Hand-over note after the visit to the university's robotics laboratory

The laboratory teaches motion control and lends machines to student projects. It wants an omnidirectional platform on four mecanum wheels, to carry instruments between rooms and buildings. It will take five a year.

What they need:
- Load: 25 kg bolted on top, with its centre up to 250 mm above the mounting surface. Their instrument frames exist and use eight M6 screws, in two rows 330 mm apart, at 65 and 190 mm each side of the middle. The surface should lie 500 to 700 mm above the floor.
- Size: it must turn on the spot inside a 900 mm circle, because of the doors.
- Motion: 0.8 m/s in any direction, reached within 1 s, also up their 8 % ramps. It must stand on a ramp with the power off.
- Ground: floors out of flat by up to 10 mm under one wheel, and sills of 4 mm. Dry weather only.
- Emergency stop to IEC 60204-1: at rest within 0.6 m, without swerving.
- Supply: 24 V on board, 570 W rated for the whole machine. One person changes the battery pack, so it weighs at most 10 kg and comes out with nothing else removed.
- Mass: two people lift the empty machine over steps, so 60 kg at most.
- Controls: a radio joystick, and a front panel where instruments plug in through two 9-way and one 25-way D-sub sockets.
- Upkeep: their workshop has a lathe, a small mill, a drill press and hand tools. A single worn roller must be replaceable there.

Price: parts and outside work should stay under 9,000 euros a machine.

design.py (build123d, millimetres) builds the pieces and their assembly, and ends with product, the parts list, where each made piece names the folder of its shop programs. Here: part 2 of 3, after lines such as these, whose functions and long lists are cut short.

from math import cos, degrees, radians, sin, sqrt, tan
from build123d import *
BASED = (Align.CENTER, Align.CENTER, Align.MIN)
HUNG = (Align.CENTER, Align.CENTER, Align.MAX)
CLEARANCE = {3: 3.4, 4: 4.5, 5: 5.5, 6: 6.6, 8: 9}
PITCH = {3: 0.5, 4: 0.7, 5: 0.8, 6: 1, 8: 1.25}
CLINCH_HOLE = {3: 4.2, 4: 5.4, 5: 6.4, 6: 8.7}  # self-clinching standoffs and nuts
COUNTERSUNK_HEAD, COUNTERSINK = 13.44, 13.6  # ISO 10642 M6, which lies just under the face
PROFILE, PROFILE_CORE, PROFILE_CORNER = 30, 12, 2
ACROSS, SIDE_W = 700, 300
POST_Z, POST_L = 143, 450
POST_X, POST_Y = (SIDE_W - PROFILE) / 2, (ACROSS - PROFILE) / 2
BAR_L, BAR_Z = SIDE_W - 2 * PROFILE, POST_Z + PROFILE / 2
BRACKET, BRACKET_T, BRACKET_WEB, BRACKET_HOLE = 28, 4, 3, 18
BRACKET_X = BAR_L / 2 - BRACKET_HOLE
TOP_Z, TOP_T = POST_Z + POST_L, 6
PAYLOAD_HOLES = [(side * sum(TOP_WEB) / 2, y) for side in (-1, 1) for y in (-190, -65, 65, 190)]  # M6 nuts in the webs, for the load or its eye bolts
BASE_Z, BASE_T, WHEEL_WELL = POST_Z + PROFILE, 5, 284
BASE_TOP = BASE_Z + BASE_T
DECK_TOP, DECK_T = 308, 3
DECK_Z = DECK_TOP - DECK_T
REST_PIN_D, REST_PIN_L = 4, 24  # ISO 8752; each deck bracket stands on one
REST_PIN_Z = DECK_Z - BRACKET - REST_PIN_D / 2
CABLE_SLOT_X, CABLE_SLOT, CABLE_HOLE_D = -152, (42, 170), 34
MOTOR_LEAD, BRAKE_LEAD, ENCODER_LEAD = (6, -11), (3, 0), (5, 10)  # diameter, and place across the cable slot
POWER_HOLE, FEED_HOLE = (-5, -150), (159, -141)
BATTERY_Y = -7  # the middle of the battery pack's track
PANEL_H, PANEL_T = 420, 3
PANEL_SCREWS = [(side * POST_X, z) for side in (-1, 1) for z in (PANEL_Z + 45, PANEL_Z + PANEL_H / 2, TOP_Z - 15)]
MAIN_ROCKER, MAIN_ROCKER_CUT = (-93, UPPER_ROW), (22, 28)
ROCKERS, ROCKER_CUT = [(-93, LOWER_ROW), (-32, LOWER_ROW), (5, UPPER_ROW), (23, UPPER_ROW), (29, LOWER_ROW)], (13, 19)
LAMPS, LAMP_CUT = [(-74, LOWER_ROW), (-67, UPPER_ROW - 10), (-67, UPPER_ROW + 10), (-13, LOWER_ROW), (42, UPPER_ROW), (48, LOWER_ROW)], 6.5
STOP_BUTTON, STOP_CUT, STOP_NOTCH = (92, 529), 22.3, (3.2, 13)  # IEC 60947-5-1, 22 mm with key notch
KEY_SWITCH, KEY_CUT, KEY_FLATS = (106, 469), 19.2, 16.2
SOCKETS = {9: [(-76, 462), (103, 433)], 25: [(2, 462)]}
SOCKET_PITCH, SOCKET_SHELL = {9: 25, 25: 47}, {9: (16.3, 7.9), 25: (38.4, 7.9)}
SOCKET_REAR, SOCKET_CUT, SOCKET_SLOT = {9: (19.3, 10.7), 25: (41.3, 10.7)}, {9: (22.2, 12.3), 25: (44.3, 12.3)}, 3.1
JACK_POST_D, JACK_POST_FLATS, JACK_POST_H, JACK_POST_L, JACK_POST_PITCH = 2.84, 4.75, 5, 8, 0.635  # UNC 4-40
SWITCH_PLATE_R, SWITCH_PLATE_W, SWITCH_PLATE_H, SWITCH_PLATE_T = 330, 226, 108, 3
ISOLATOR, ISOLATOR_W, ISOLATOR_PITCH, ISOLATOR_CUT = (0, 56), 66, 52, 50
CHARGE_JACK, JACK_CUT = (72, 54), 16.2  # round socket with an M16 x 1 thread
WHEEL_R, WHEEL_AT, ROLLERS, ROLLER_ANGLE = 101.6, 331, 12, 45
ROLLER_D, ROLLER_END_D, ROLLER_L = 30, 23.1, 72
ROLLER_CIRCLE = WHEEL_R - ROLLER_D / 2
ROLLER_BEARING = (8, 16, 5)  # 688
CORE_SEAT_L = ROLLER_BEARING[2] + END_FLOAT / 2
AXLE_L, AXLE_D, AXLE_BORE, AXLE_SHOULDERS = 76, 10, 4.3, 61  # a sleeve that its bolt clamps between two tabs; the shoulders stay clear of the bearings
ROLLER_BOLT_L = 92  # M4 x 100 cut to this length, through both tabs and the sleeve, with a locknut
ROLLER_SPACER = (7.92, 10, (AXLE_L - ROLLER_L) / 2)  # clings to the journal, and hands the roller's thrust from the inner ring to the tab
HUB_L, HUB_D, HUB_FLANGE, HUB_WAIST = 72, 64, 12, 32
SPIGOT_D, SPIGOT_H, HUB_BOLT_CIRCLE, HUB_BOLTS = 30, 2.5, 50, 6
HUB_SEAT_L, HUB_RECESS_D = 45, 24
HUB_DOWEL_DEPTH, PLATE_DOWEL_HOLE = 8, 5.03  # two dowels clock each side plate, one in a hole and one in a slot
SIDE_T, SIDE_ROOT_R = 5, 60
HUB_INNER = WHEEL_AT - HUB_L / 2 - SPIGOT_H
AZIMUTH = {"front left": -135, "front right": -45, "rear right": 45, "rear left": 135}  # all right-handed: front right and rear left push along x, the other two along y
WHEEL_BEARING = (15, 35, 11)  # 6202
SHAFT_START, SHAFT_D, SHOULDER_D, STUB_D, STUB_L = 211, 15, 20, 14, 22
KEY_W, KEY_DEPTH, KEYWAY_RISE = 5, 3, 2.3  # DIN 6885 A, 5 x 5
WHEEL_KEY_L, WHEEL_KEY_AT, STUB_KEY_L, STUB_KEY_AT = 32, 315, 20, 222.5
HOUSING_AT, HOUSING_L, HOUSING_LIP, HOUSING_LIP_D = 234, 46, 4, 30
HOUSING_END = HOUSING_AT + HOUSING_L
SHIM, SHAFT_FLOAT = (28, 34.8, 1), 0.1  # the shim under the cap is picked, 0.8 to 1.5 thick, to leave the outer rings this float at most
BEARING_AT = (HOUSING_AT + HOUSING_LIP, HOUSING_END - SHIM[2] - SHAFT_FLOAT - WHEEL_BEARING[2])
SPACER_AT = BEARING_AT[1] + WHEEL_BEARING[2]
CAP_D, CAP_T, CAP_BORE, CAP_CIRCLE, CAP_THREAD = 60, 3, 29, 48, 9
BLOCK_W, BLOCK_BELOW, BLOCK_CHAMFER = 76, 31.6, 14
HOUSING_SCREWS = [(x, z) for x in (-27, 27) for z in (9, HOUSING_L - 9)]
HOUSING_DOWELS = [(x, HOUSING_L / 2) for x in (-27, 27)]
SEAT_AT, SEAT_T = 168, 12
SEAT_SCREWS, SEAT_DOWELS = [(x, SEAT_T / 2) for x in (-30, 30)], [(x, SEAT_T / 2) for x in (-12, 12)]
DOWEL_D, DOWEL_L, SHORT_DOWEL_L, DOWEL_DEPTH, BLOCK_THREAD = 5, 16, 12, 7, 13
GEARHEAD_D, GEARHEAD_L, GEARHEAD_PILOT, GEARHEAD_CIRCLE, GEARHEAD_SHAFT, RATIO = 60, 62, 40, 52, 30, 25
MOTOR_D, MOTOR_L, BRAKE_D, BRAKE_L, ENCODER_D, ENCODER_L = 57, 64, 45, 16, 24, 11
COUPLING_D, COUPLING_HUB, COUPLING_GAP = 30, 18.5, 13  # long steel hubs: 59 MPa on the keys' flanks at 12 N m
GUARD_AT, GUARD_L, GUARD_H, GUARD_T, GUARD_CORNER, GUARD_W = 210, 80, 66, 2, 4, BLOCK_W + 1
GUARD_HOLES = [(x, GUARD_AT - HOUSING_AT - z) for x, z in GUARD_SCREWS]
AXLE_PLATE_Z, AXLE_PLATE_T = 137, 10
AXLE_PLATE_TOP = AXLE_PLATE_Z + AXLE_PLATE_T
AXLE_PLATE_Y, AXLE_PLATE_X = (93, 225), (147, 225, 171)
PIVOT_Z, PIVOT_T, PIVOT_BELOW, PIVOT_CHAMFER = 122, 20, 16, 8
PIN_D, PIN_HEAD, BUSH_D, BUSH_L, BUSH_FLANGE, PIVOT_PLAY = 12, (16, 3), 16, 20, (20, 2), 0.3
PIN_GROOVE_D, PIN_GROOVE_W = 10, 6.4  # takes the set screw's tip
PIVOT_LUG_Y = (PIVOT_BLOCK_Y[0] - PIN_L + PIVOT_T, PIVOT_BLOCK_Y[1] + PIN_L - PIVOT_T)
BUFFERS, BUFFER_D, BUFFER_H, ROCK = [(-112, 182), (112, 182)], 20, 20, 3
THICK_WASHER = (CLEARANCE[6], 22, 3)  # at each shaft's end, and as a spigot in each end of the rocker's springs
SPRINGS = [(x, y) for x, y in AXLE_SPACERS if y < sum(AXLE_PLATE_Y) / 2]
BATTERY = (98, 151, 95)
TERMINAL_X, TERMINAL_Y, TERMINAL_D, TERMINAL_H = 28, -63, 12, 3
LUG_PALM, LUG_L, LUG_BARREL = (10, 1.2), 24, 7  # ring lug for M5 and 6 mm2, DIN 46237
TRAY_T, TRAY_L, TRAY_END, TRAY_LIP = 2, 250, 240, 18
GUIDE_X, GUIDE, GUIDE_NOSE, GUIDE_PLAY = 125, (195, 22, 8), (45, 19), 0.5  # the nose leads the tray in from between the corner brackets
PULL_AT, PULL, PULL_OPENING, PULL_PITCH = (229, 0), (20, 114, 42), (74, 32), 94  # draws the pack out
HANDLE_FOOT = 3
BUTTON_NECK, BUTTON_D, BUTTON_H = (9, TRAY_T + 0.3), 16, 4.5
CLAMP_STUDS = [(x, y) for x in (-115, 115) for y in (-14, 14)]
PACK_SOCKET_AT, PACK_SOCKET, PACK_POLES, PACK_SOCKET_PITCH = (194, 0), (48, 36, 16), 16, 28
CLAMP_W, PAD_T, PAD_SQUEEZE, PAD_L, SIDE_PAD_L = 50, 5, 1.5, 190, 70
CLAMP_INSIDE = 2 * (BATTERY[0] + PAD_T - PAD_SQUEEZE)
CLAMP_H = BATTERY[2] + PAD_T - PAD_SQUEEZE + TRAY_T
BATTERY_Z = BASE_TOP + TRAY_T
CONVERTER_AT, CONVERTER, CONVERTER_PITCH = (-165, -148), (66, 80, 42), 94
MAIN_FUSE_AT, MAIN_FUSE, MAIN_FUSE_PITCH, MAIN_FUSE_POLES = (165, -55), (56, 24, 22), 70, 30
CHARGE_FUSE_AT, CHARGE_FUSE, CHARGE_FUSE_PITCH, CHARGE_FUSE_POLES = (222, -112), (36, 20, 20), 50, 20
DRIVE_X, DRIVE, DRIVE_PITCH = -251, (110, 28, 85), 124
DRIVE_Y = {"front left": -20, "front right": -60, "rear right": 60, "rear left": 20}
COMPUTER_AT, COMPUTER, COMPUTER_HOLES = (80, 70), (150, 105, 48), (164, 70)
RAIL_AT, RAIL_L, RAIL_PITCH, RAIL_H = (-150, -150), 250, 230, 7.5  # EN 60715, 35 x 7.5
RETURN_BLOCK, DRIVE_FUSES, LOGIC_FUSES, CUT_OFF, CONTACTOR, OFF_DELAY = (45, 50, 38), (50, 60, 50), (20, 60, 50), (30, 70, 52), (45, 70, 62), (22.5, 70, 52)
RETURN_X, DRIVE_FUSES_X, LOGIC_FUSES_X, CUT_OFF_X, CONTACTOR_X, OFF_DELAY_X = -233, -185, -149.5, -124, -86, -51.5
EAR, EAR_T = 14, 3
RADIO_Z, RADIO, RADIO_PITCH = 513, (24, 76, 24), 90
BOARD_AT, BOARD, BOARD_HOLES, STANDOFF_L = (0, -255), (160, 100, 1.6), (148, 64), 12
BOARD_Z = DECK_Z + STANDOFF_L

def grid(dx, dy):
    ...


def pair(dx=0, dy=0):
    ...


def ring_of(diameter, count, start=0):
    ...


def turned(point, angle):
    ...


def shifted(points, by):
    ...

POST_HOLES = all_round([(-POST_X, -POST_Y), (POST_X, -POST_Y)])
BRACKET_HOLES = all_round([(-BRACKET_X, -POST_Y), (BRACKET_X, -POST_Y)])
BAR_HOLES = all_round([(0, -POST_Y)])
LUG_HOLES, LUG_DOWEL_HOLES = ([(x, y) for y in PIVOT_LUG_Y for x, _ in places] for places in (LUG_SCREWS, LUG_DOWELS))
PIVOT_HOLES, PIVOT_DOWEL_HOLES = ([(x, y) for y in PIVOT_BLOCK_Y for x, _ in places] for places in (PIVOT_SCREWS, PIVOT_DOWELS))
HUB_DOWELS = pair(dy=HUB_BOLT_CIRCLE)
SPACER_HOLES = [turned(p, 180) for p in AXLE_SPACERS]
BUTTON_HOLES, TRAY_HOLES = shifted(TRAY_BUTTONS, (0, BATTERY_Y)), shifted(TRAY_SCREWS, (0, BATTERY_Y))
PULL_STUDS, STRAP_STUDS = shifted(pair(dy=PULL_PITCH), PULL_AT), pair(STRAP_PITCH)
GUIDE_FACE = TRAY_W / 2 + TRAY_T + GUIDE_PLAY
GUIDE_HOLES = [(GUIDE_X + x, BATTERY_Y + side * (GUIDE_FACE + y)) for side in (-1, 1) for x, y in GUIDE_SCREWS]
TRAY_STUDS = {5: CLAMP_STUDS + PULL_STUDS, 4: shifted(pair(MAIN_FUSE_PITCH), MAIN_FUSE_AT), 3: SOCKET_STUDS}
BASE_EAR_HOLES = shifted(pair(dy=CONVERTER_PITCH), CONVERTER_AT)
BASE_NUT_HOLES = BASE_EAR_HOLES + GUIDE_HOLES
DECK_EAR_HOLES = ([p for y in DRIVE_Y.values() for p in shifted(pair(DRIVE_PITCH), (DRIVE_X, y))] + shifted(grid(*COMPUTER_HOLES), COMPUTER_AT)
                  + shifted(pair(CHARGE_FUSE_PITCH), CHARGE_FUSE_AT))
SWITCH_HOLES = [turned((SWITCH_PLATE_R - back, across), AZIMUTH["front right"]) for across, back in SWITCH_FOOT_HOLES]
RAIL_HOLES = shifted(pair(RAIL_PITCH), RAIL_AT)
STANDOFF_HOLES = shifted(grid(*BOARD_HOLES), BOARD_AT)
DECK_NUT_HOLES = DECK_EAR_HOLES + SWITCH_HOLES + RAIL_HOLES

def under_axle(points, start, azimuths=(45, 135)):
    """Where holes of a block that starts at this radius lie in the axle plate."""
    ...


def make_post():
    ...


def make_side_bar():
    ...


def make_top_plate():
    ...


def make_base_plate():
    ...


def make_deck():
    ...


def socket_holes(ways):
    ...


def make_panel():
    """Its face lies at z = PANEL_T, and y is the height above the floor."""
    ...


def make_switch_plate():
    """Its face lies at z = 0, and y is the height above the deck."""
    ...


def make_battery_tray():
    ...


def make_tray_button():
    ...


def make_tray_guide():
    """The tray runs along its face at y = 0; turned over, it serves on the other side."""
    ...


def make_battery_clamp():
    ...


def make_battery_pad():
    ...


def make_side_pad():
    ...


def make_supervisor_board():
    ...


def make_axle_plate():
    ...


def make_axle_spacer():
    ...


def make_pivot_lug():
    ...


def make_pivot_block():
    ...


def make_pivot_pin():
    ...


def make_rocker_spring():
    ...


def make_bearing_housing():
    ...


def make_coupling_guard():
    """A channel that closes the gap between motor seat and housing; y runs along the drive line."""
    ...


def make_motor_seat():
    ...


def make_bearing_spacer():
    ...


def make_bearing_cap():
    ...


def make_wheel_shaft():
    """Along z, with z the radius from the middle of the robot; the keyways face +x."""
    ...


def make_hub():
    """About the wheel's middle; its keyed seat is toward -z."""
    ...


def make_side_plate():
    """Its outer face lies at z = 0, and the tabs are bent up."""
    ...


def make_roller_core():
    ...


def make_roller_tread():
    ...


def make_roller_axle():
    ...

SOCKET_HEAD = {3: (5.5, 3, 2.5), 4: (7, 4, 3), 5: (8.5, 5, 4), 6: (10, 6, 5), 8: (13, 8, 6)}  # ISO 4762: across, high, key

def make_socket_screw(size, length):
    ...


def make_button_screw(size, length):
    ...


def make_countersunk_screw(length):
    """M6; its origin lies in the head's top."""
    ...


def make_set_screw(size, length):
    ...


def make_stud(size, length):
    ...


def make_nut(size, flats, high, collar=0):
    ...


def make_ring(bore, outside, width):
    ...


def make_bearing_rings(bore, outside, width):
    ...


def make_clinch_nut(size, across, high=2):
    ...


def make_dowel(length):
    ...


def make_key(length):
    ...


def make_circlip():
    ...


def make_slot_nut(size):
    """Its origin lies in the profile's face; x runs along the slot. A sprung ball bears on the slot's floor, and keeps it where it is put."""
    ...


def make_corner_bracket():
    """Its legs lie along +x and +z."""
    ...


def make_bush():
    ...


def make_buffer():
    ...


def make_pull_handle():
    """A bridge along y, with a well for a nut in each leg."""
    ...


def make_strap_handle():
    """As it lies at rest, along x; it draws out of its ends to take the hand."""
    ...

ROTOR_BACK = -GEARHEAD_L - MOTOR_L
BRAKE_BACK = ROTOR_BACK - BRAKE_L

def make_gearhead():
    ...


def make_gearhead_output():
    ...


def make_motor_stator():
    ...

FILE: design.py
def make_motor_rotor():
    with BuildPart() as rotor:
        for d, start, end in ((8, BRAKE_BACK - 7, -33), (28, ROTOR_BACK + 10.1, -GEARHEAD_L - 10.1), (11, -52, -33), (BRAKE_D - 10, ROTOR_BACK - 4, ROTOR_BACK - 2), (16, BRAKE_BACK - 6, BRAKE_BACK - 5)):
            with Locations((0, 0, start)):
                Cylinder(d / 2, end - start, align=BASED)
    return rotor.part


def make_brake():
    """Springs clamp the rotor's disc until the coil is fed; its plates and springs aren't drawn"""
    with BuildPart() as brake:
        with Locations((0, 0, ROTOR_BACK)):
            Cylinder(BRAKE_D / 2, BRAKE_L, align=HUNG)
            chamfer(brake.edges().sort_by(Axis.Z)[0], 1)
            Cylinder(BRAKE_D / 2 - 4, 5, align=HUNG, mode=Mode.SUBTRACT)
        Hole(4.5)
    return brake.part


def make_encoder():
    with BuildPart() as encoder:
        with Locations((0, 0, BRAKE_BACK)):
            Cylinder(ENCODER_D / 2, ENCODER_L, align=HUNG)
            Cylinder(ENCODER_D / 2 - 2, ENCODER_L - 2, align=HUNG, mode=Mode.SUBTRACT)
        fillet(encoder.edges().sort_by(Axis.Z)[0], 2)
    return encoder.part


def jaws(start, bore, length):
    """Two opposite sectors of 45 degrees."""
    with BuildPart() as sectors:
        with BuildSketch(Plane.XY.offset(start)):
            with PolarLocations(0, 2):
                Polygon((0, 0), turned((COUPLING_D, 0), -22.5), turned((COUPLING_D, 0), 22.5), align=None)
            Circle(COUPLING_D / 2, mode=Mode.INTERSECT)
            Circle(bore / 2, mode=Mode.SUBTRACT)
        extrude(amount=length)
    return sectors.part


def make_coupling_hub(jaw_angle):
    """Its jaws stand on z = 0, and its keyway faces +x."""
    with BuildPart() as hub:
        Cylinder(COUPLING_D / 2, COUPLING_HUB, align=HUNG)
        add(jaws(0, 16, COUPLING_GAP - 1.5), rotation=(0, 0, jaw_angle))
        Hole(STUB_D / 2)
        Box(STUB_D / 2 + KEYWAY_RISE, KEY_W, COUPLING_HUB, align=(Align.MIN, Align.CENTER, Align.MAX), mode=Mode.SUBTRACT)
        with Locations(Plane((COUPLING_D / 2, 0, -COUPLING_HUB / 2), z_dir=(1, 0, 0))):
            Hole(2, COUPLING_D / 2)
    return hub.part


def make_spider():
    with BuildPart() as spider:
        Cylinder(7.9, COUPLING_GAP, align=BASED)
        with PolarLocations(0, 2, 45, 180):
            add(jaws(1.5, 14, COUPLING_GAP - 3))
    return spider.part


# ---------------------------------------------------------------- bought electrics

def housed(size, holes, ears):
    """A case on a flange with M4 holes."""
    with BuildPart() as case:
        with BuildSketch():
            RectangleRounded(*size[:2], 2)
        extrude(amount=size[2])
        Box(*ears, EAR_T, align=BASED)
        with Locations(*holes):
            Hole(CLEARANCE[4] / 2)
    return case.part


def make_battery():
    """Its terminals are tapped M5."""
    with BuildPart() as battery:
        Box(*BATTERY, align=BASED)
        fillet(battery.edges().filter_by(Axis.Z), 3)
        with Locations(*[(x, TERMINAL_Y, BATTERY[2] + TERMINAL_H) for x in (-TERMINAL_X, TERMINAL_X)]):
            Cylinder(TERMINAL_D / 2, TERMINAL_H, align=HUNG)
            Hole(2.5, 9)
    return battery.part


def make_ring_lug():
    """Its wire leaves toward +x."""
    palm, t = LUG_PALM
    with BuildPart() as lug:
        Cylinder(palm / 2, t, align=BASED)
        Box(palm + 2, LUG_BARREL - 2, t, align=(Align.MIN, Align.CENTER, Align.MIN))
        with BuildSketch(Plane.YZ.offset(palm)):
            with Locations((0, LUG_BARREL / 2 - 0.5)):
                Circle(LUG_BARREL / 2)
        extrude(amount=LUG_L - palm)
        Hole(2.65)
    return lug.part


def make_battery_link():
    pitch = BATTERY[0] - 2 * TERMINAL_X
    with BuildPart() as link:
        with BuildSketch():
            SlotCenterToCenter(pitch, LUG_PALM[0])
        extrude(amount=LUG_PALM[1])
        with Locations(*pair(pitch)):
            Hole(2.65)
    return link.part


def make_terminal_cap():
    """It clings to the screw's head, and lets the lug out toward +x; z = 0 is the terminal's face."""
    head, high, _ = SOCKET_HEAD[5]
    top = LUG_PALM[1] + high
    with BuildPart() as cap:
        with Locations((0, 0, -TERMINAL_H)):
            Cylinder(TERMINAL_D / 2 + 2.5, TERMINAL_H + top + 1.5, align=BASED)
        fillet(cap.edges().sort_by(Axis.Z)[-1], 2)
        Cylinder(head / 2 - 0.15, top, align=BASED, mode=Mode.SUBTRACT)
        with Locations((0, 0, LUG_PALM[1] + 0.2)):
            Cylinder(TERMINAL_D / 2 + 0.2, top, align=HUNG, mode=Mode.SUBTRACT)
            Box(TERMINAL_D, LUG_PALM[0] + 0.4, top, align=(Align.MIN, Align.CENTER, Align.MAX), mode=Mode.SUBTRACT)
    return cap.part


def make_converter():
    with BuildPart() as converter:
        add(housed(CONVERTER, pair(dy=CONVERTER_PITCH), (CONVERTER[0] - 10, CONVERTER_PITCH + EAR)))
        with Locations((-8, 0, CONVERTER[2])):
            with GridLocations(7, 0, 6, 1):
                Box(3.5, CONVERTER[1], 8, mode=Mode.SUBTRACT)
    return converter.part


def fuse_holder(size, pitch, poles):
    with BuildPart() as holder:
        add(housed(size, pair(pitch), (pitch + EAR, size[1] - 6)))
        with Locations(*[(x, y, size[2]) for x, y in pair(poles)]):
            Cylinder(5, 6, align=BASED)
    return holder.part


def make_main_fuse():
    return fuse_holder(MAIN_FUSE, MAIN_FUSE_PITCH, MAIN_FUSE_POLES)


def make_charge_fuse():
    return fuse_holder(CHARGE_FUSE, CHARGE_FUSE_PITCH, CHARGE_FUSE_POLES)


# Each kind of lead has a plug of its own, which mates with no other socket.
KEYED = {"Phase plug": (2, 2, 5.7), "Feedback plug": (7, 2, 3), "Brake plug": (2, 1, 3.5), "Supply plug": (2, 1, 7.62), "Bus plug": (5, 1, 2.5),
         "Computer supply plug": (2, 1, 5.08), "Computer bus plug": (3, 1, 3.81)}  # poles along and across, pitch
HOODED = {"USB plug": ((12, 4.5, 9), (16, 8, 20)), "Small D-sub plug": ((*SOCKET_SHELL[9], 6), (31, 15, 32)), "Large D-sub plug": ((*SOCKET_SHELL[25], 6), (53, 15, 32)),
          "Battery plug": ((30, 11, 15), (PACK_SOCKET[1], PACK_SOCKET[2] - 1, 33))}  # nose, hood
PLUG_DEPTH, PLUG_GRIP, PLUG_TOWER = 6, 10, 4
DRIVE_SOCKETS = {**{name: [Pos(DRIVE[0] / 2, 0, z) * Rot(0, 90, 0)] for name, z in (("Phase plug", 22), ("Brake plug", 45), ("Feedback plug", 68))},
                 "Supply plug": [Pos(28, 0, DRIVE[2])], "Bus plug": [Pos(x, 0, DRIVE[2]) for x in (-15, -38)]}
COMPUTER_PORT_Z = 20
COMPUTER_SOCKETS = {**{name: [Pos(x, -COMPUTER[1] / 2, COMPUTER_PORT_Z) * Rot(90, 0, 0) for x in places]
                       for name, places in (("Computer bus plug", [-64]), ("Small D-sub plug", [-37, 55]), ("Large D-sub plug", [9]))},
                    **{name: [Pos(-COMPUTER[0] / 2, y, COMPUTER_PORT_Z) * Rot(0, 0, -90) * Rot(90, 0, 0)] for name, y in (("Computer supply plug", -15), ("USB plug", 15))}}
PACK_MOUTH = Pos(PACK_SOCKET[0] / 2, 0, PACK_SOCKET[2] / 2) * Rot(0, 0, 90) * Rot(90, 0, 0)


def make_plug(name):
    """Latched by two barbs, and keyed by a rib and its poles, or by its nose; z = 0 is the mouth of its socket."""
    with BuildPart() as plug:
        if name in KEYED:
            columns, rows, pitch = KEYED[name]
            wide, high = columns * pitch + 2, rows * pitch + 2
            with Locations((0, 0, -PLUG_DEPTH)):
                Box(wide, high, PLUG_DEPTH + PLUG_GRIP, align=BASED)
                with Locations((wide / 2, 0)):
                    Box(2, 2, PLUG_DEPTH + PLUG_GRIP, align=BASED)
                with GridLocations(pitch, pitch, columns, rows):
                    Box(pitch - 1, pitch - 1, PLUG_TOWER, align=HUNG)
        else:
            (wide, high, deep), hood = HOODED[name]
            Box(*hood, align=BASED)
            chamfer(plug.edges().filter_by(Axis.Y).group_by(Axis.Z)[-1], hood[0] / 8)
            with BuildSketch():
                Trapezoid(wide, high, 90 if name == "USB plug" else 80)
            extrude(amount=-deep)
        with Locations((0, 0, -3)):
            Box(4, high + 1, 1.5, align=HUNG)
    return plug.part


def make_pack_socket():
    with BuildPart() as socket:
        Box(*PACK_SOCKET, align=BASED)
        with Locations(*pair(dy=PACK_SOCKET_PITCH)):
            Hole(CLEARANCE[3] / 2)
        with Locations(PACK_MOUTH):
            add(make_plug("Battery plug"), mode=Mode.SUBTRACT)
    return socket.part


def make_servo_drive():
    with BuildPart() as drive:
        add(housed(DRIVE, pair(DRIVE_PITCH), (DRIVE_PITCH + EAR, DRIVE[1] - 6)))
        with Locations((0, -DRIVE[1] / 2, DRIVE[2] / 2)):
            with GridLocations(9, 0, 10, 1):
                Box(4.5, 6, DRIVE[2] - 24, mode=Mode.SUBTRACT)
        for name, places in DRIVE_SOCKETS.items():
            with Locations(*places):
                add(make_plug(name), mode=Mode.SUBTRACT)
    return drive.part


def make_computer():
    with BuildPart() as computer:
        add(housed(COMPUTER, grid(*COMPUTER_HOLES), (COMPUTER_HOLES[0] + EAR, COMPUTER_HOLES[1] + EAR)))
        with Locations((0, 0, COMPUTER[2])):
            with GridLocations(9, 0, 15, 1):
                Box(5, COMPUTER[1], 16, mode=Mode.SUBTRACT)
        for name, places in COMPUTER_SOCKETS.items():
            with Locations(*places):
                add(make_plug(name), mode=Mode.SUBTRACT)
    return computer.part


def make_radio():
    with BuildPart() as radio:
        Box(*RADIO, align=BASED)
        fillet(radio.edges().filter_by(Axis.Y).group_by(Axis.Z)[-1], 6)
        Box(RADIO[0] - 6, RADIO_PITCH + EAR, EAR_T, align=BASED)
        with Locations(*pair(dy=RADIO_PITCH)):
            Hole(CLEARANCE[5] / 2)
    return radio.part


def make_rail():
    half = [(13.5, 0), (13.5, RAIL_H - 1), (17.5, RAIL_H - 1), (17.5, RAIL_H), (12.5, RAIL_H), (12.5, 1)]
    with BuildPart() as rail:
        with BuildSketch(Plane.YZ):
            Polygon(*half, *[(-y, z) for y, z in reversed(half)], align=None)
        extrude(amount=RAIL_L / 2, both=True)
        with Locations(*pair(RAIL_PITCH)):
            Hole(CLEARANCE[4] / 2)
    return rail.part


def rail_device(size, hump):
    """A device whose foot snaps over the rail; z = 0 is the rail's top."""
    half = [(16.9, -1), (16.9, -2.5), (19.5, -2.5), (19.5, 0), (17.5, 0), (17.5, -1)]
    with BuildPart() as device:
        Box(*size, align=BASED)
        with BuildSketch(Plane.YZ):
            Polygon(*half, align=None)
            mirror(about=Plane.YZ)
        extrude(amount=size[0] / 2, both=True)
        with Locations((0, 0, size[2])):
            with GridLocations(hump[0] + 2, 0, int(size[0] // (hump[0] + 2)), 1):
                Box(*hump, align=BASED)
    return device.part


def make_return_block():
    return rail_device(RETURN_BLOCK, (7, 8, 2))


def make_drive_fuses():
    return rail_device(DRIVE_FUSES, (8, 24, 10))


def make_logic_fuses():
    return rail_device(LOGIC_FUSES, (8, 24, 10))


def make_cut_off():
    return rail_device(CUT_OFF, (26, 30, 6))


def make_contactor():
    return rail_device(CONTACTOR, (42, 30, 10))


def make_off_delay():
    return rail_device(OFF_DELAY, (19, 30, 6))


def make_grommet(size, corner, sheet):
    """An edging for an opening of this size; z = 0 is the sheet's underside."""
    with BuildPart() as grommet:
        for grow, start, high in ((3, -1.5, 1.5), (0, 0, sheet), (3, sheet, 1.5)):
            with BuildSketch(Plane.XY.offset(start)):
                RectangleRounded(size[0] + grow, size[1] + grow, corner + grow / 2)
                RectangleRounded(size[0] - 4, size[1] - 4, corner - 2, mode=Mode.SUBTRACT)
            extrude(amount=high)
    return grommet.part


def make_cable_entry():
    """A split insert for the deck's slot, which grips each motor, encoder and brake lead."""
    with BuildPart() as entry:
        add(make_grommet(CABLE_SLOT, 10, DECK_T))
        with BuildSketch():
            RectangleRounded(*CABLE_SLOT, 10)
        extrude(amount=DECK_T)
        for d, x in (MOTOR_LEAD, ENCODER_LEAD, BRAKE_LEAD):
            with Locations(*[(x, y) for y in DRIVE_Y.values()]):
                Hole(d / 2)
    return entry.part


def make_round_grommet():
    with BuildPart() as grommet:
        Cylinder(CABLE_HOLE_D / 2, DECK_T, align=BASED)
        with Locations((0, 0, -1.5), (0, 0, DECK_T)):
            Cylinder(CABLE_HOLE_D / 2 + 1.5, 1.5, align=BASED)
        Hole(CABLE_HOLE_D / 2 - 2)
    return grommet.part


# Panel parts: z = 0 is the panel's face
ROCKER_BACK, LAMP_BACK, STOP_BACK, KEY_BACK, SOCKET_BACK, ISOLATOR_BACK, JACK_BACK = 19, 16, 46, 28, 10, 34, 17


def make_rocker(cut):
    wide, high = cut[0] - 0.2, cut[1] - 0.2
    with BuildPart() as rocker:
        Box(cut[0] + 2.5, cut[1] + 2.5, 2, align=BASED)
        Box(wide, high, ROCKER_BACK - 6, align=HUNG)
        with Locations((0, 0, -PANEL_T)):
            Box(wide / 2, cut[1] + 1, 1.5, align=HUNG)
        with Locations(*pair(dy=7)):
            Box(4.8, 0.8, ROCKER_BACK, align=HUNG)
        with BuildSketch(Plane.YZ):
            Polygon((1 - high / 2, 2), (high / 2 - 1, 2), (high / 2 - 1, 6), (0, 3.4), (1 - high / 2, 3), align=None)
        extrude(amount=wide / 2 - 1.2, both=True)
    return rocker.part


def make_lamp():
    with BuildPart() as lamp:
        Cylinder(4.2, 1.5, align=BASED)
        Cylinder(2.5, 5, align=BASED)
        fillet(lamp.edges().sort_by(Axis.Z)[-1], 2.2)
        Cylinder(LAMP_CUT / 2 - 0.05, LAMP_BACK, align=HUNG)
        with Locations((0, 0, -PANEL_T)):
            Box(2, LAMP_CUT + 1, 1.5, align=HUNG)
    return lamp.part


def make_stop_body():
    with BuildPart() as body:
        Cylinder(30, 1, align=BASED)
        Cylinder(14.5, 12, align=BASED)
        Cylinder(11, 16, align=HUNG)
        Box(STOP_NOTCH[0] - 0.2, STOP_NOTCH[1] - 0.3, PANEL_T - 0.5, align=(Align.CENTER, Align.MIN, Align.MAX))
        Box(15, 15, STOP_BACK, align=HUNG)
    return body.part


def make_stop_head():
    with BuildPart() as head:
        with BuildSketch(Plane.XZ):
            with BuildLine():
                Polyline((0, 32), (0, 12), (11, 12), (11, 18), (20, 21), (20, 27))
                RadiusArc((0, 32), (20, 27), 42.5)
            make_face()
        revolve(axis=Axis.Z)
    return head.part


def make_key_switch():
    with BuildPart() as switch:
        Cylinder(11.5, 4, align=BASED)
        chamfer(switch.edges().sort_by(Axis.Z)[-1], 1.5)
        with BuildSketch():
            Circle(9.5)
            Rectangle(KEY_FLATS - 0.2, 2 * KEY_CUT, mode=Mode.INTERSECT)
        extrude(amount=6 - KEY_BACK)
        with Locations(*pair(7)):
            Box(0.8, 4.8, KEY_BACK, align=HUNG)
        with BuildSketch(Plane.YZ.rotated((0, 0, 30))):
            with Locations((0, 6)):
                Rectangle(7, 8)
            with Locations((0, 16)):
                RectangleRounded(18, 15, 5)
        extrude(amount=1, both=True)
    return switch.part


def make_socket(ways):
    pitch, (wide, high) = SOCKET_PITCH[ways], SOCKET_SHELL[ways]
    with BuildPart() as socket:
        with BuildSketch():
            RectangleRounded(pitch + 6, 12.6, 1)
            with Locations(*pair(pitch)):
                Circle(SOCKET_SLOT / 2, mode=Mode.SUBTRACT)
        extrude(amount=1)
        with BuildSketch() as shell:
            Trapezoid(wide + high * tan(radians(10)), high, 80, rotation=180)
            fillet(shell.vertices(), 2.5)
        extrude(amount=7)
        with BuildSketch():
            RectangleRounded(*SOCKET_REAR[ways], 3)
        extrude(amount=-4.5)
        Box(wide - 3, 5, SOCKET_BACK, align=HUNG)
    return socket.part


def make_jack_post():
    """The mating plug's screw goes into its head."""
    with BuildPart() as post:
        add(make_nut(JACK_POST_D, JACK_POST_FLATS, JACK_POST_H))
        with Locations((0, 0, 1)):
            Cylinder(JACK_POST_D / 2, JACK_POST_L + 1, align=HUNG)
    return post.part


def make_isolator():
    with BuildPart() as isolator:
        with BuildSketch():
            RectangleRounded(ISOLATOR_W, ISOLATOR_W, 8)
            with Locations(*grid(ISOLATOR_PITCH, ISOLATOR_PITCH)):
                Circle(CLEARANCE[4] / 2, mode=Mode.SUBTRACT)
        extrude(amount=6)
        Cylinder(29, 16, align=BASED)
        fillet(isolator.edges().sort_by(Axis.Z)[-1], 4)
        with BuildSketch():
            SlotOverall(54, 14, rotation=20)
        extrude(amount=36)
        Cylinder(ISOLATOR_CUT / 2 - 0.5, ISOLATOR_BACK - 14, align=HUNG)
        with Locations(*pair(26)):
            Cylinder(4, ISOLATOR_BACK, align=HUNG)
    return isolator.part


def make_charge_jack():
    """Its three contacts are sunk sleeves, which no finger reaches: plus, minus and interlock."""
    with BuildPart() as jack:
        Cylinder(9.5, 2, align=BASED)
        Cylinder(8, 11, align=HUNG)
        Cylinder(6, JACK_BACK, align=HUNG)
        Cylinder(7.5, 6, align=BASED)
        with Locations(*[(x, y, 6) for x, y in ring_of(7, 3, 90)]):
            Hole(1.25, 10)
        with Locations((0, -7.5, 2)):
            Box(2, 3, 4, align=BASED, mode=Mode.SUBTRACT)
    return jack.part


# ---------------------------------------------------------------- places

def level(points, z, under=False):
    """Places at this height that face up, or down."""
    return [Pos(x, y, z) * Rot(180 * under, 0, 0) for x, y in points]


def within(frames, places):
    return [frame * place for frame in frames for place in places]


def along(*heights):
    return [Pos(0, 0, z) for z in heights]


FLIP = Rot(0, 180, 0)
SIDES = [Rot(0, 0, 90 * k) for k in range(4)]  # front, right, rear, left
AXLES = [Rot(0, 0, 180), Rot(0, 0, 0)]  # front, rear
POSTS = within(SIDES, [Pos(-POST_X, -POST_Y, 0) * Rot(0, 0, 180), Pos(POST_X, -POST_Y, 0)])  # local +x points away from the bar
POST_INSIDE = within(POSTS, [Pos(-PROFILE / 2, 0, 0) * Rot(0, 0, 180)])
BASE_BRACKETS = within(POST_INSIDE, [Pos(0, 0, BASE_TOP)])
DECK_BRACKETS = within(POST_INSIDE, [Pos(0, 0, DECK_Z) * Rot(180, 0, 0)])
BRACKET_ON_POST = Pos(0, 0, BRACKET_HOLE) * Rot(0, 90, 0)
PANEL_FACE = Plane.XZ.offset(ACROSS / 2 + PANEL_T).location
RADIO_FACE = Plane((-POST_Y + PROFILE / 2, POST_X, RADIO_Z), x_dir=(0, 1, 0), z_dir=(1, 0, 0)).location


def radial(azimuth, radius, height):
    """A frame with z pointing outward and y up."""
    x, y = turned((1, 0), azimuth)
    return Plane((radius * x, radius * y, height), x_dir=(-y, x, 0), z_dir=(x, y, 0)).location


def on_face(face, points, z=0, under=False):
    return within([face], level(points, z, under))


SWITCH_FACE = radial(AZIMUTH["front right"], SWITCH_PLATE_R, DECK_TOP)
LINES = [radial(a, 0, WHEEL_R) for a in AZIMUTH.values()]
GEARMOTORS = within(LINES, along(SEAT_AT))
WHEELS = within(LINES, along(WHEEL_AT))
SIDE_PLATES = [side * Pos(0, 0, -HUB_L / 2 - SIDE_T) for side in (Pos(), FLIP)]
ROLLER_PLACES = [wheel * Rot(0, 0, 360 * k / ROLLERS) * Pos(0, ROLLER_CIRCLE, 0) * Rot(0, -ROLLER_ANGLE, 0) for wheel in WHEELS for k in range(ROLLERS)]
ROLLER_BEARINGS = within(ROLLER_PLACES, along(ROLLER_L / 2 - CORE_SEAT_L, CORE_SEAT_L - ROLLER_L / 2 - ROLLER_BEARING[2]))
GUARDS = within(LINES, [Pos(0, -BLOCK_BELOW - GUARD_T, GUARD_AT) * Rot(-90, 0, 0)])
COUPLING_AT = SEAT_AT + GEARHEAD_SHAFT
MOTOR_HUB, WHEEL_HUB = Pos(0, 0, COUPLING_AT), Pos(0, 0, COUPLING_AT + COUPLING_GAP) * Rot(180, 0, 0)
HUB_SET_SCREW = Pos(STUB_D / 2 - KEY_DEPTH + KEY_W + 6, 0, -COUPLING_HUB / 2) * Rot(0, 90, 0)
PIVOTS = [Pos(0, y, PIVOT_Z) * Rot(0, 0, turn) * Rot(90, 0, 0) for y, turn in zip(AXLE_PLATE_Y, (0, 180))]  # z points away from the axle plate
LUG_FACE = BUSH_FLANGE[1] + PIVOT_PLAY
DRIVES = [Pos(DRIVE_X, y, DECK_TOP) for y in DRIVE_Y.values()]
RAIL_TOP = DECK_TOP + RAIL_H
BOARD_TOP = BOARD_Z + BOARD[2]
PACK = Pos(0, BATTERY_Y, BASE_TOP)
CLAMP_TOP = PACK * Pos(0, 0, TRAY_T + CLAMP_H)
SPRING_SEATS = level(SPRINGS, AXLE_PLATE_TOP) + level(SPRINGS, BASE_Z, under=True)
BATTERIES = [(-BATTERY[0] / 2, BATTERY_Y), (BATTERY[0] / 2, BATTERY_Y)]
TERMINAL_Z = BATTERY_Z + BATTERY[2] + TERMINAL_H
TERMINALS = [place * Rot(0, 0, turn) for place, turn in zip(level([(x + side * TERMINAL_X, y + TERMINAL_Y) for x, y in BATTERIES for side in (-1, 1)], TERMINAL_Z), (30, 0, 180, 0))]
ISOLATOR_HOLES = shifted(grid(ISOLATOR_PITCH, ISOLATOR_PITCH), ISOLATOR)
SOCKET_HOLES = socket_holes(9) + socket_holes(25)

AT = {
    "Post": within(POSTS, along(POST_Z)),
    "Side bar": within(SIDES, [Pos(-BAR_L / 2, -POST_Y, BAR_Z) * Rot(0, 90, 0)]),
    "Bar screw": within(POSTS, [Pos(PROFILE_CORE / 2, 0, BAR_Z) * Rot(0, 90, 0)]),
    "Corner bracket": BASE_BRACKETS + DECK_BRACKETS,
    "Post nut": within(BASE_BRACKETS + DECK_BRACKETS, [BRACKET_ON_POST]),
    "Bracket screw": within(BASE_BRACKETS + DECK_BRACKETS, [BRACKET_ON_POST * Pos(0, 0, BRACKET_T)]),
    "Rest pin": within(POSTS, [Pos(PROFILE_CORE / 2, 0, REST_PIN_Z) * Rot(0, -90, 0)]),
    "Payload nut": level(PAYLOAD_HOLES, TOP_Z, under=True),
    "Bar nut": within(SIDES, level([(x, -POST_Y) for x in (-BRACKET_X, 0, BRACKET_X)], BASE_Z)),
    "Base screw": level(BAR_HOLES, BASE_TOP - (COUNTERSINK - COUNTERSUNK_HEAD) / 2),
    "Foot screw": level(BRACKET_HOLES, BASE_TOP + BRACKET_T),
    "Deck screw": level(BRACKET_HOLES, DECK_TOP),
    "Deck locknut": level(BRACKET_HOLES, DECK_Z - BRACKET_T, under=True),
    "Top screw": level(POST_HOLES, TOP_Z + TOP_T),
    "Panel nut": [p * Rot(0, 0, 90) for p in on_face(PANEL_FACE, PANEL_SCREWS, -PANEL_T) + on_face(RADIO_FACE, pair(dy=RADIO_PITCH))],
    "Panel screw": on_face(PANEL_FACE, PANEL_SCREWS) + on_face(RADIO_FACE, pair(dy=RADIO_PITCH), EAR_T),

    "Axle plate": within(AXLES, along(AXLE_PLATE_Z)),
    "Axle spacer": level(SPACER_HOLES, AXLE_PLATE_TOP),
    "Spacer screw": level(SPACER_HOLES, BASE_TOP),
    "Pivot block": within(PIVOTS, along(-PIVOT_T)),
    "Pivot bush": PIVOTS,
    "Pivot lug": within(PIVOTS, along(LUG_FACE)),
    "Pivot pin": within(PIVOTS, [Pos(0, 0, LUG_FACE + PIVOT_T) * FLIP]),
    "Pin screw": level([(0, y) for y in PIVOT_LUG_Y], PIVOT_Z - PIN_GROOVE_D / 2 - 10, under=True),
    "Pivot screw": level(PIVOT_HOLES, AXLE_PLATE_TOP),
    "Lug screw": level(LUG_HOLES, BASE_TOP),
    "Pivot dowel": level(PIVOT_DOWEL_HOLES, AXLE_PLATE_TOP - DOWEL_L),
    "Lug dowel": level(LUG_DOWEL_HOLES, BASE_TOP + 1 - SHORT_DOWEL_L),
    "Buffer": level(BUFFERS, BASE_Z),
    "Buffer nut": level(BUFFERS, BASE_TOP),
    "Rocker spring": level(SPRINGS, AXLE_PLATE_TOP),
    "Spring seat": SPRING_SEATS,
    "Lower spring screw": level(SPRINGS, AXLE_PLATE_TOP + THICK_WASHER[2]),
    "Upper spring screw": level(SPRINGS, BASE_Z - THICK_WASHER[2], under=True),
    "Spring nut": level(SPRINGS, BASE_TOP),
    "Bearing housing": within(LINES, along(HOUSING_AT)),
    "Wheel bearing": within(LINES, along(*BEARING_AT)),
    "Bearing spacer": within(LINES, along(SPACER_AT)),
    "Bearing shim": within(LINES, along(HOUSING_END - SHIM[2])),
    "Bearing cap": within(LINES, along(HOUSING_END)),
    "Cap screw": within(LINES, level(ring_of(CAP_CIRCLE, 4, 45), HOUSING_END + CAP_T)),
    "Circlip": within(LINES, along(BEARING_AT[0] - 1)),
    "Wheel key": within(LINES, [Pos(SHAFT_D / 2 - KEY_DEPTH, 0, WHEEL_KEY_AT)]),
    "Coupling key": within(LINES, [Pos(STUB_D / 2 - KEY_DEPTH, 0, STUB_KEY_AT)]),
    "Coupling screw": within(LINES, [MOTOR_HUB * HUB_SET_SCREW, WHEEL_HUB * HUB_SET_SCREW]),
    "Gearhead screw": within(GEARMOTORS, level(ring_of(GEARHEAD_CIRCLE, 4, 45), SEAT_T)),
    "Housing screw": level(under_axle(HOUSING_SCREWS, HOUSING_AT, AZIMUTH.values()), AXLE_PLATE_TOP),
    "Seat screw": level(under_axle(SEAT_SCREWS, SEAT_AT, AZIMUTH.values()), AXLE_PLATE_TOP),
    "Housing dowel": level(under_axle(HOUSING_DOWELS, HOUSING_AT, AZIMUTH.values()), AXLE_PLATE_TOP - DOWEL_L),
    "Seat dowel": level(under_axle(SEAT_DOWELS, SEAT_AT, AZIMUTH.values()), AXLE_PLATE_TOP - DOWEL_L),
    "Side plate": within(WHEELS, SIDE_PLATES),
    "Hub screw": within(WHEELS, within(SIDE_PLATES, level(ring_of(HUB_BOLT_CIRCLE, HUB_BOLTS), 0, under=True))),
    "Hub dowel": within(WHEELS, within(SIDE_PLATES, level(HUB_DOWELS, SIDE_T + HUB_DOWEL_DEPTH, under=True))),
    "Roller spacer": within(ROLLER_PLACES, within([Pos(), FLIP], along(ROLLER_L / 2))),
    "Guard screw": within(GUARDS, level(GUARD_HOLES, 0, under=True)),
    "Side pad": [Pos(side * CLAMP_INSIDE / 2, BATTERY_Y, BATTERY_Z + BATTERY[2] / 2) * Rot(0, -side * 90, 0) for side in (-1, 1)],
    "Ring lug": [TERMINALS[0], TERMINALS[-1]],
    "Terminal screw": within(TERMINALS, along(LUG_PALM[1])),
    "Terminal cap": TERMINALS,
    "Clamp stud": on_face(PACK, CLAMP_STUDS),
    "Clamp nut": on_face(PACK, CLAMP_STUDS, 2 * TRAY_T),
    "Pull stud": on_face(PACK, PULL_STUDS),
    "Strap stud": on_face(CLAMP_TOP, STRAP_STUDS, -TRAY_T),
    "Handle nut": on_face(PACK, PULL_STUDS, TRAY_T + HANDLE_FOOT) + on_face(CLAMP_TOP, STRAP_STUDS, HANDLE_FOOT),
    "Fuse stud": on_face(PACK, TRAY_STUDS[4]),
    "Fuse nut": on_face(PACK, TRAY_STUDS[4], TRAY_T + EAR_T),
    "Pack stud": on_face(PACK, TRAY_STUDS[3]),
    "Pack nut": on_face(PACK, TRAY_STUDS[3], TRAY_T + PACK_SOCKET[2]),
    "Battery plug": within(on_face(PACK, [PACK_SOCKET_AT], TRAY_T), [PACK_MOUTH]),
    "Roller screw": within(ROLLER_PLACES, along(AXLE_L / 2 + SIDE_T)),
    "Roller nut": within(ROLLER_PLACES, [FLIP * Pos(0, 0, AXLE_L / 2 + SIDE_T)]),
    "End washer": within(LINES, along(HUB_INNER + HUB_SEAT_L)),
    "End screw": within(LINES, along(HUB_INNER + HUB_SEAT_L + THICK_WASHER[2])),
    "Tray nut": level(BUTTON_HOLES + TRAY_HOLES, BASE_Z, under=True),
    "Tray button": level(BUTTON_HOLES, BASE_TOP),
    "Button screw": level(BUTTON_HOLES, BASE_TOP + BUTTON_H),
    "Tray screw": level(TRAY_HOLES, BATTERY_Z),
    "Tray guide": [PACK * Pos(GUIDE_X, -GUIDE_FACE, GUIDE[2]) * Rot(180, 0, 0), PACK * Pos(GUIDE_X, GUIDE_FACE, 0)],
    "Guide screw": level(GUIDE_HOLES, BASE_TOP + GUIDE[2]),
    "Base nut": level(BASE_NUT_HOLES, BASE_Z, under=True),
    "Base ear screw": level(BASE_EAR_HOLES, BASE_TOP + EAR_T),
    "Deck nut": level(DECK_NUT_HOLES, DECK_Z, under=True),
    "Deck ear screw": level(DECK_EAR_HOLES + SWITCH_HOLES, DECK_TOP + EAR_T) + level(RAIL_HOLES, DECK_TOP + 1),
    "Standoff": level(STANDOFF_HOLES, DECK_Z),
    "Board screw": level(STANDOFF_HOLES, BOARD_TOP),
    **{name: within(DRIVES, places) for name, places in DRIVE_SOCKETS.items()},
    **{name: within([Pos(*COMPUTER_AT, DECK_TOP)], places) for name, places in COMPUTER_SOCKETS.items()},
    "Grommet": level([POWER_HOLE, FEED_HOLE], DECK_Z),
    "Isolator screw": on_face(SWITCH_FACE, ISOLATOR_HOLES, 6),
    "Isolator nut": on_face(SWITCH_FACE, ISOLATOR_HOLES, -SWITCH_PLATE_T, under=True),
    "Jack post": on_face(PANEL_FACE, SOCKET_HOLES, 1),
    "Socket nut": on_face(PANEL_FACE, SOCKET_HOLES, -PANEL_T, under=True),
}

if __name__ == "__main__":
    def placed(part, places):
        return [place * part for place in places]

    wheel_inner, wheel_outer = make_bearing_rings(*WHEEL_BEARING)
    roller_inner, roller_outer = make_bearing_rings(*ROLLER_BEARING)
    locknut = make_nut(6, 10, 5.2, 1.8)
    assembly = Compound(children=[
        *placed(make_post(), AT["Post"]),  # Post
        *placed(make_side_bar(), AT["Side bar"]),  # Side bar
        Pos(0, 0, TOP_Z) * make_top_plate(),  # Top plate-1
        Pos(0, 0, BASE_Z) * make_base_plate(),  # Base plate-1
        Pos(0, 0, DECK_Z) * make_deck(),  # Deck-1
        PANEL_FACE * Pos(0, 0, -PANEL_T) * make_panel(),  # Panel-1
        SWITCH_FACE * make_switch_plate(),  # Switch plate-1
        *placed(make_socket_screw(8, 40), AT["Bar screw"]),  # Bar screw
        *placed(make_corner_bracket(), AT["Corner bracket"]),  # Corner bracket
        *placed(make_slot_nut(6), AT["Post nut"]),  # Post nut
        *placed(make_ring(2.4, REST_PIN_D + 0.08, REST_PIN_L), AT["Rest pin"]),  # Rest pin
        *placed(make_clinch_nut(6, 11, 4), AT["Payload nut"]),  # Payload nut
        *placed(make_slot_nut(6), AT["Bar nut"]),  # Bar nut
        *placed(make_slot_nut(5), AT["Panel nut"]),  # Panel nut
        *placed(make_socket_screw(6, 12), AT["Bracket screw"]),  # Bracket screw
        *placed(make_countersunk_screw(12), AT["Base screw"]),  # Base screw
        *placed(make_socket_screw(6, 16), AT["Foot screw"]),  # Foot screw
        *placed(make_socket_screw(6, 16), AT["Deck screw"]),  # Deck screw
        *placed(locknut, AT["Deck locknut"]),  # Deck locknut
        *placed(make_button_screw(8, 25), AT["Top screw"]),  # Top screw
        *placed(make_button_screw(5, 10), AT["Panel screw"]),  # Panel screw
        *placed(make_axle_plate(), AT["Axle plate"]),  # Axle plate
        *placed(make_axle_spacer(), AT["Axle spacer"]),  # Axle spacer
        *placed(make_socket_screw(6, 40), AT["Spacer screw"]),  # Spacer screw
        *placed(make_pivot_block(), AT["Pivot block"]),  # Pivot block
        *placed(make_bush(), AT["Pivot bush"]),  # Pivot bush
        *placed(make_pivot_lug(), AT["Pivot lug"]),  # Pivot lug
        *placed(make_pivot_pin(), AT["Pivot pin"]),  # Pivot pin
        *placed(make_set_screw(6, 10), AT["Pin screw"]),  # Pin screw
        *placed(make_socket_screw(6, 20), AT["Pivot screw"]),  # Pivot screw
        *placed(make_socket_screw(6, 16), AT["Lug screw"]),  # Lug screw
        *placed(make_dowel(DOWEL_L), AT["Pivot dowel"]),  # Pivot dowel
        *placed(make_dowel(SHORT_DOWEL_L), AT["Lug dowel"]),  # Lug dowel
        *placed(make_buffer(), AT["Buffer"]),  # Buffer
        *placed(locknut, AT["Buffer nut"]),  # Buffer nut
        *placed(make_rocker_spring(), AT["Rocker spring"]),  # Rocker spring
        *placed(make_ring(*THICK_WASHER), AT["Spring seat"]),  # Spring seat
        *placed(make_socket_screw(6, 12), AT["Lower spring screw"]),  # Lower spring screw
        *placed(make_socket_screw(6, 16), AT["Upper spring screw"]),  # Upper spring screw
        *placed(locknut, AT["Spring nut"]),  # Spring nut
        *placed(make_bearing_housing(), AT["Bearing housing"]),  # Bearing housing
        *placed(wheel_inner, AT["Wheel bearing"]),  # Wheel bearing inner
        *placed(wheel_outer, AT["Wheel bearing"]),  # Wheel bearing outer
        *placed(make_bearing_spacer(), AT["Bearing spacer"]),  # Bearing spacer
        *placed(make_ring(*SHIM), AT["Bearing shim"]),  # Bearing shim
        *placed(make_bearing_cap(), AT["Bearing cap"]),  # Bearing cap
        *placed(make_button_screw(4, 10), AT["Cap screw"]),  # Cap screw
        *placed(make_wheel_shaft(), LINES),  # Wheel shaft
        *placed(make_circlip(), AT["Circlip"]),  # Circlip
        *placed(make_key(WHEEL_KEY_L), AT["Wheel key"]),  # Wheel key
        *placed(make_key(STUB_KEY_L), AT["Coupling key"]),  # Coupling key
        *placed(make_coupling_hub(0), within(LINES, [MOTOR_HUB])),  # Motor coupling hub
        *placed(make_coupling_hub(90), within(LINES, [WHEEL_HUB])),  # Wheel coupling hub
        *placed(make_spider(), within(LINES, [MOTOR_HUB])),  # Spider
        *placed(make_set_screw(4, 6), AT["Coupling screw"]),  # Coupling screw
        *placed(make_motor_seat(), GEARMOTORS),  # Motor seat
        *placed(make_gearhead(), GEARMOTORS),  # Gearhead
        *placed(make_gearhead_output(), GEARMOTORS),  # Gearhead output
        *placed(make_motor_stator(), GEARMOTORS),  # Motor stator
        *placed(make_motor_rotor(), GEARMOTORS),  # Motor rotor
        *placed(make_brake(), GEARMOTORS),  # Brake
        *placed(make_encoder(), GEARMOTORS),  # Encoder
        *placed(make_socket_screw(5, 20), AT["Gearhead screw"]),  # Gearhead screw
        *placed(make_socket_screw(6, 20), AT["Housing screw"]),  # Housing screw
        *placed(make_socket_screw(6, 20), AT["Seat screw"]),  # Seat screw
        *placed(make_dowel(DOWEL_L), AT["Housing dowel"]),  # Housing dowel
        *placed(make_dowel(DOWEL_L), AT["Seat dowel"]),  # Seat dowel
        *placed(make_coupling_guard(), GUARDS),  # Coupling guard
        *placed(make_button_screw(4, 10), AT["Guard screw"]),  # Guard screw
        *placed(make_hub(), WHEELS),  # Hub
        *placed(make_side_plate(), AT["Side plate"]),  # Side plate
        *placed(make_dowel(SHORT_DOWEL_L), AT["Hub dowel"]),  # Hub dowel
        *placed(make_button_screw(5, 16), AT["Hub screw"]),  # Hub screw
        *placed(make_ring(*THICK_WASHER), AT["End washer"]),  # End washer
        *placed(make_socket_screw(6, 16), AT["End screw"]),  # End screw
        *placed(make_roller_core(), ROLLER_PLACES),  # Roller core
        *placed(make_roller_tread(), ROLLER_PLACES),  # Roller tread
        *placed(make_roller_axle(), ROLLER_PLACES),  # Roller axle
        *placed(roller_inner, ROLLER_BEARINGS),  # Roller bearing inner
        *placed(roller_outer, ROLLER_BEARINGS),  # Roller bearing outer
        *placed(make_ring(*ROLLER_SPACER), AT["Roller spacer"]),  # Roller spacer
        *placed(make_socket_screw(4, ROLLER_BOLT_L), AT["Roller screw"]),  # Roller screw
        *placed(make_nut(4, 7, 3.2, 1.8), AT["Roller nut"]),  # Roller nut
        PACK * make_battery_tray(),  # Battery tray-1
        *placed(make_battery(), level(BATTERIES, BATTERY_Z)),  # Battery
        *placed(make_ring_lug(), AT["Ring lug"]),  # Ring lug
        Pos(0, BATTERY_Y + TERMINAL_Y, TERMINAL_Z) * make_battery_link(),  # Battery link-1
        *placed(make_socket_screw(5, 8), AT["Terminal screw"]),  # Terminal screw
        *placed(make_terminal_cap(), AT["Terminal cap"]),  # Terminal cap
        Pos(0, BATTERY_Y, BATTERY_Z + BATTERY[2] - PAD_SQUEEZE) * make_battery_pad(),  # Battery pad-1
        *placed(make_side_pad(), AT["Side pad"]),  # Side pad
        Pos(0, BATTERY_Y, BATTERY_Z) * make_battery_clamp(),  # Battery clamp-1
        *placed(make_stud(5, 12), AT["Clamp stud"]),  # Clamp stud
        *placed(make_nut(5, 8, 4.7, 1.5), AT["Clamp nut"]),  # Clamp nut
        PACK * Pos(*PULL_AT, TRAY_T) * make_pull_handle(),  # Pull handle-1
        CLAMP_TOP * make_strap_handle(),  # Strap handle-1
        *placed(make_stud(5, 12), AT["Pull stud"]),  # Pull stud
        *placed(make_stud(5, 12), AT["Strap stud"]),  # Strap stud
        *placed(make_nut(5, 8, 4.7, 1.5), AT["Handle nut"]),  # Handle nut
        PACK * Pos(*MAIN_FUSE_AT, TRAY_T) * make_main_fuse(),  # Main fuse-1
        *placed(make_stud(4, 12), AT["Fuse stud"]),  # Fuse stud
        *placed(make_nut(4, 7, 3.2, 1.8), AT["Fuse nut"]),  # Fuse nut
        PACK * Pos(*PACK_SOCKET_AT, TRAY_T) * make_pack_socket(),  # Pack socket-1
        *placed(make_stud(3, 25), AT["Pack stud"]),  # Pack stud
        *placed(make_nut(3, 5.5, 2.4, 1.6), AT["Pack nut"]),  # Pack nut
        *placed(make_plug("Battery plug"), AT["Battery plug"]),  # Battery plug
        *placed(make_tray_button(), AT["Tray button"]),  # Tray button
        *placed(make_socket_screw(5, 12), AT["Button screw"]),  # Button screw
        *placed(make_clinch_nut(5, 8.7), AT["Tray nut"]),  # Tray nut
        *placed(make_socket_screw(5, 12), AT["Tray screw"]),  # Tray screw
        *placed(make_tray_guide(), AT["Tray guide"]),  # Tray guide
        *placed(make_socket_screw(4, 16), AT["Guide screw"]),  # Guide screw
        Pos(*CONVERTER_AT, BASE_TOP) * make_converter(),  # Converter-1
        *placed(make_clinch_nut(4, 7.9), AT["Base nut"]),  # Base nut
        *placed(make_socket_screw(4, 12), AT["Base ear screw"]),  # Base ear screw
        Pos(CABLE_SLOT_X, 0, BASE_Z) * make_grommet(CABLE_SLOT, 10, BASE_T),  # Base edging-1
        Pos(CABLE_SLOT_X, 0, DECK_Z) * make_cable_entry(),  # Cable entry-1
        *placed(make_round_grommet(), AT["Grommet"]),  # Grommet
        *placed(make_clinch_nut(4, 7.9), AT["Deck nut"]),  # Deck nut
        *placed(make_socket_screw(4, 10), AT["Deck ear screw"]),  # Deck ear screw
        *placed(make_servo_drive(), DRIVES),  # Servo drive
        *placed(make_plug("Phase plug"), AT["Phase plug"]),  # Phase plug
        *placed(make_plug("Feedback plug"), AT["Feedback plug"]),  # Feedback plug
        *placed(make_plug("Brake plug"), AT["Brake plug"]),  # Brake plug
        *placed(make_plug("Supply plug"), AT["Supply plug"]),  # Supply plug
        *placed(make_plug("Bus plug"), AT["Bus plug"]),  # Bus plug
        Pos(*COMPUTER_AT, DECK_TOP) * make_computer(),  # Computer-1
        *placed(make_plug("Computer supply plug"), AT["Computer supply plug"]),  # Computer supply plug
        *placed(make_plug("Computer bus plug"), AT["Computer bus plug"]),  # Computer bus plug
        *placed(make_plug("USB plug"), AT["USB plug"]),  # USB plug
        *placed(make_plug("Small D-sub plug"), AT["Small D-sub plug"]),  # Small D-sub plug
        *placed(make_plug("Large D-sub plug"), AT["Large D-sub plug"]),  # Large D-sub plug
        RADIO_FACE * make_radio(),  # Radio-1
        Pos(*RAIL_AT, DECK_TOP) * make_rail(),  # Rail-1
        Pos(RETURN_X, RAIL_AT[1], RAIL_TOP) * make_return_block(),  # Return block-1
        Pos(DRIVE_FUSES_X, RAIL_AT[1], RAIL_TOP) * make_drive_fuses(),  # Drive fuses-1
        Pos(LOGIC_FUSES_X, RAIL_AT[1], RAIL_TOP) * make_logic_fuses(),  # Logic fuses-1
        Pos(CUT_OFF_X, RAIL_AT[1], RAIL_TOP) * make_cut_off(),  # Battery cut-off-1
        Pos(*CHARGE_FUSE_AT, DECK_TOP) * make_charge_fuse(),  # Charge fuse-1
        Pos(CONTACTOR_X, RAIL_AT[1], RAIL_TOP) * make_contactor(),  # Contactor-1
        Pos(OFF_DELAY_X, RAIL_AT[1], RAIL_TOP) * make_off_delay(),  # Off-delay unit-1
        Pos(*BOARD_AT, BOARD_Z) * make_supervisor_board(),  # Supervisor board-1
        *placed(make_ring(3, CLINCH_HOLE[3], STANDOFF_L), AT["Standoff"]),  # Standoff
        *placed(make_socket_screw(3, 8), AT["Board screw"]),  # Board screw
        SWITCH_FACE * Pos(*ISOLATOR) * make_isolator(),  # Isolator-1
        *placed(make_socket_screw(4, 16), AT["Isolator screw"]),  # Isolator screw
        *placed(make_nut(4, 7, 3.2, 1.8), AT["Isolator nut"]),  # Isolator nut
        SWITCH_FACE * Pos(*CHARGE_JACK) * make_charge_jack(),  # Charge jack-1
        SWITCH_FACE * Pos(*CHARGE_JACK, -SWITCH_PLATE_T) * FLIP * make_nut(16, 19, 3),  # Jack nut-1
        PANEL_FACE * Pos(*MAIN_ROCKER) * make_rocker(MAIN_ROCKER_CUT),  # Main rocker-1
        *placed(make_rocker(ROCKER_CUT), on_face(PANEL_FACE, ROCKERS)),  # Rocker switch
        *placed(make_lamp(), on_face(PANEL_FACE, LAMPS)),  # Lamp
        PANEL_FACE * Pos(*STOP_BUTTON) * make_stop_body(),  # Stop button body-1
        PANEL_FACE * Pos(*STOP_BUTTON) * make_stop_head(),  # Stop button head-1
        PANEL_FACE * Pos(*STOP_BUTTON, -PANEL_T) * FLIP * make_nut(22, 27, 6),  # Stop button nut-1
        PANEL_FACE * Pos(*KEY_SWITCH) * make_key_switch(),  # Key switch-1
        PANEL_FACE * Pos(*KEY_SWITCH, -PANEL_T) * FLIP * make_nut(19, 22, 4),  # Key switch nut-1
        *placed(make_socket(9), on_face(PANEL_FACE, SOCKETS[9])),  # Small socket
        *placed(make_socket(25), on_face(PANEL_FACE, SOCKETS[25])),  # Large socket
        *placed(make_jack_post(), AT["Jack post"]),  # Jack post
        *placed(make_nut(JACK_POST_D, JACK_POST_FLATS, 1.6), AT["Socket nut"]),  # Socket nut
    ])

    # ------------------------------------------------------------ pieces

    def made(folder, material, finish, **more):
        return {"folder": folder, "material": material, "finish": finish, **more}

    def bought(name, finish=None, grams=None, **more):
        return {"bought": name, **({"finish": finish} if finish else {}), **({"grams": grams} if grams else {}), **more}

    def thread(d, start, end, male=False, pitch=None):
        return {"male": male, "d": d, "pitch": pitch or PITCH[d], "from": list(start), "to": list(end)}

    def slot_nut(size):
        return bought(f"T-slot nut M{size} with spring ball for slot 8", "zinc steel", 11, material="steel", threads=[thread(size, (0, 0, -0.5), (0, 0, -7.5))])

    PLATE, SHEET, EXTRUDED = "aluminium 6061-T6", "aluminium 5052-H32", "aluminium 6063-T6"
    GEARMOTOR = "brushless servo motor 24 V 100 W 3000 rpm with planetary gearbox 25:1, spring-applied brake 0.4 N m 24 V 7 W and encoder 1024 lines"
    STOP = "emergency stop button 22 mm, 40 mm head, 2 NC, 24 V 6 A"
    COUPLING_HUB_PIECE = bought("long steel jaw coupling hub size 14, bore 14 with keyway", "steel", 88, material="steel",
                                threads=[thread(4, (COUPLING_D / 2, 0, -COUPLING_HUB / 2), (STUB_D / 2 + KEYWAY_RISE, 0, -COUPLING_HUB / 2))])
    STANDARD = {
        "ISO4762 M8x40": ["Bar screw"], "ISO4762 M6x12": ["Bracket screw", "Lower spring screw"], "ISO4762 M6x16": ["Foot screw", "Deck screw", "Lug screw", "End screw", "Upper spring screw"],
        "ISO4762 M6x20": ["Pivot screw", "Housing screw", "Seat screw"], "ISO4762 M6x40": ["Spacer screw"], "ISO4762 M5x20": ["Gearhead screw"],
        "ISO4762 M5x12": ["Tray screw", "Button screw"], "ISO4762 M5x8": ["Terminal screw"],
        "ISO4762 M4x10": ["Deck ear screw"], "ISO4762 M4x12": ["Base ear screw"], "ISO4762 M4x16": ["Guide screw"], "ISO4762 M3x8": ["Board screw"],
        "ISO7380 M8x25": ["Top screw"], "ISO7380 M4x10": ["Cap screw", "Guard screw"], "ISO10642 M6x12": ["Base screw"],
        "ISO4026 M6x10": ["Pin screw"], "ISO4026 M4x6": ["Coupling screw"], "ISO2338 5x16": ["Housing dowel", "Seat dowel", "Pivot dowel"], "ISO2338 5x12": ["Lug dowel", "Hub dowel"],
        "ISO7040 M6": ["Deck locknut", "Buffer nut", "Spring nut"], "ISO7040 M5": ["Clamp nut", "Handle nut"], "ISO10511 M4": ["Isolator nut", "Fuse nut", "Roller nut"], "ISO10511 M3": ["Pack nut"],
        "CLINCH M6": ["Payload nut"], "CLINCH M5": ["Tray nut"], "CLINCH M4": ["Base nut", "Deck nut"], "STANDOFF M3x12": ["Standoff"],
        "STUD M5x12": ["Clamp stud", "Pull stud", "Strap stud"], "STUD M4x12": ["Fuse stud"], "STUD M3x25": ["Pack stud"],
        "BEARING 6202": ["Wheel bearing inner", "Wheel bearing outer"], "BEARING 688": ["Roller bearing inner", "Roller bearing outer"],
    }
    pieces = {
        "Post": made("post", EXTRUDED, "aluminium"),
        "Side bar": made("side_bar", EXTRUDED, "aluminium"),
        "Top plate": made("top_plate", PLATE, "aluminium"),
        "Base plate": made("base_plate", PLATE, "aluminium"),
        "Deck": made("deck", SHEET, "aluminium"),
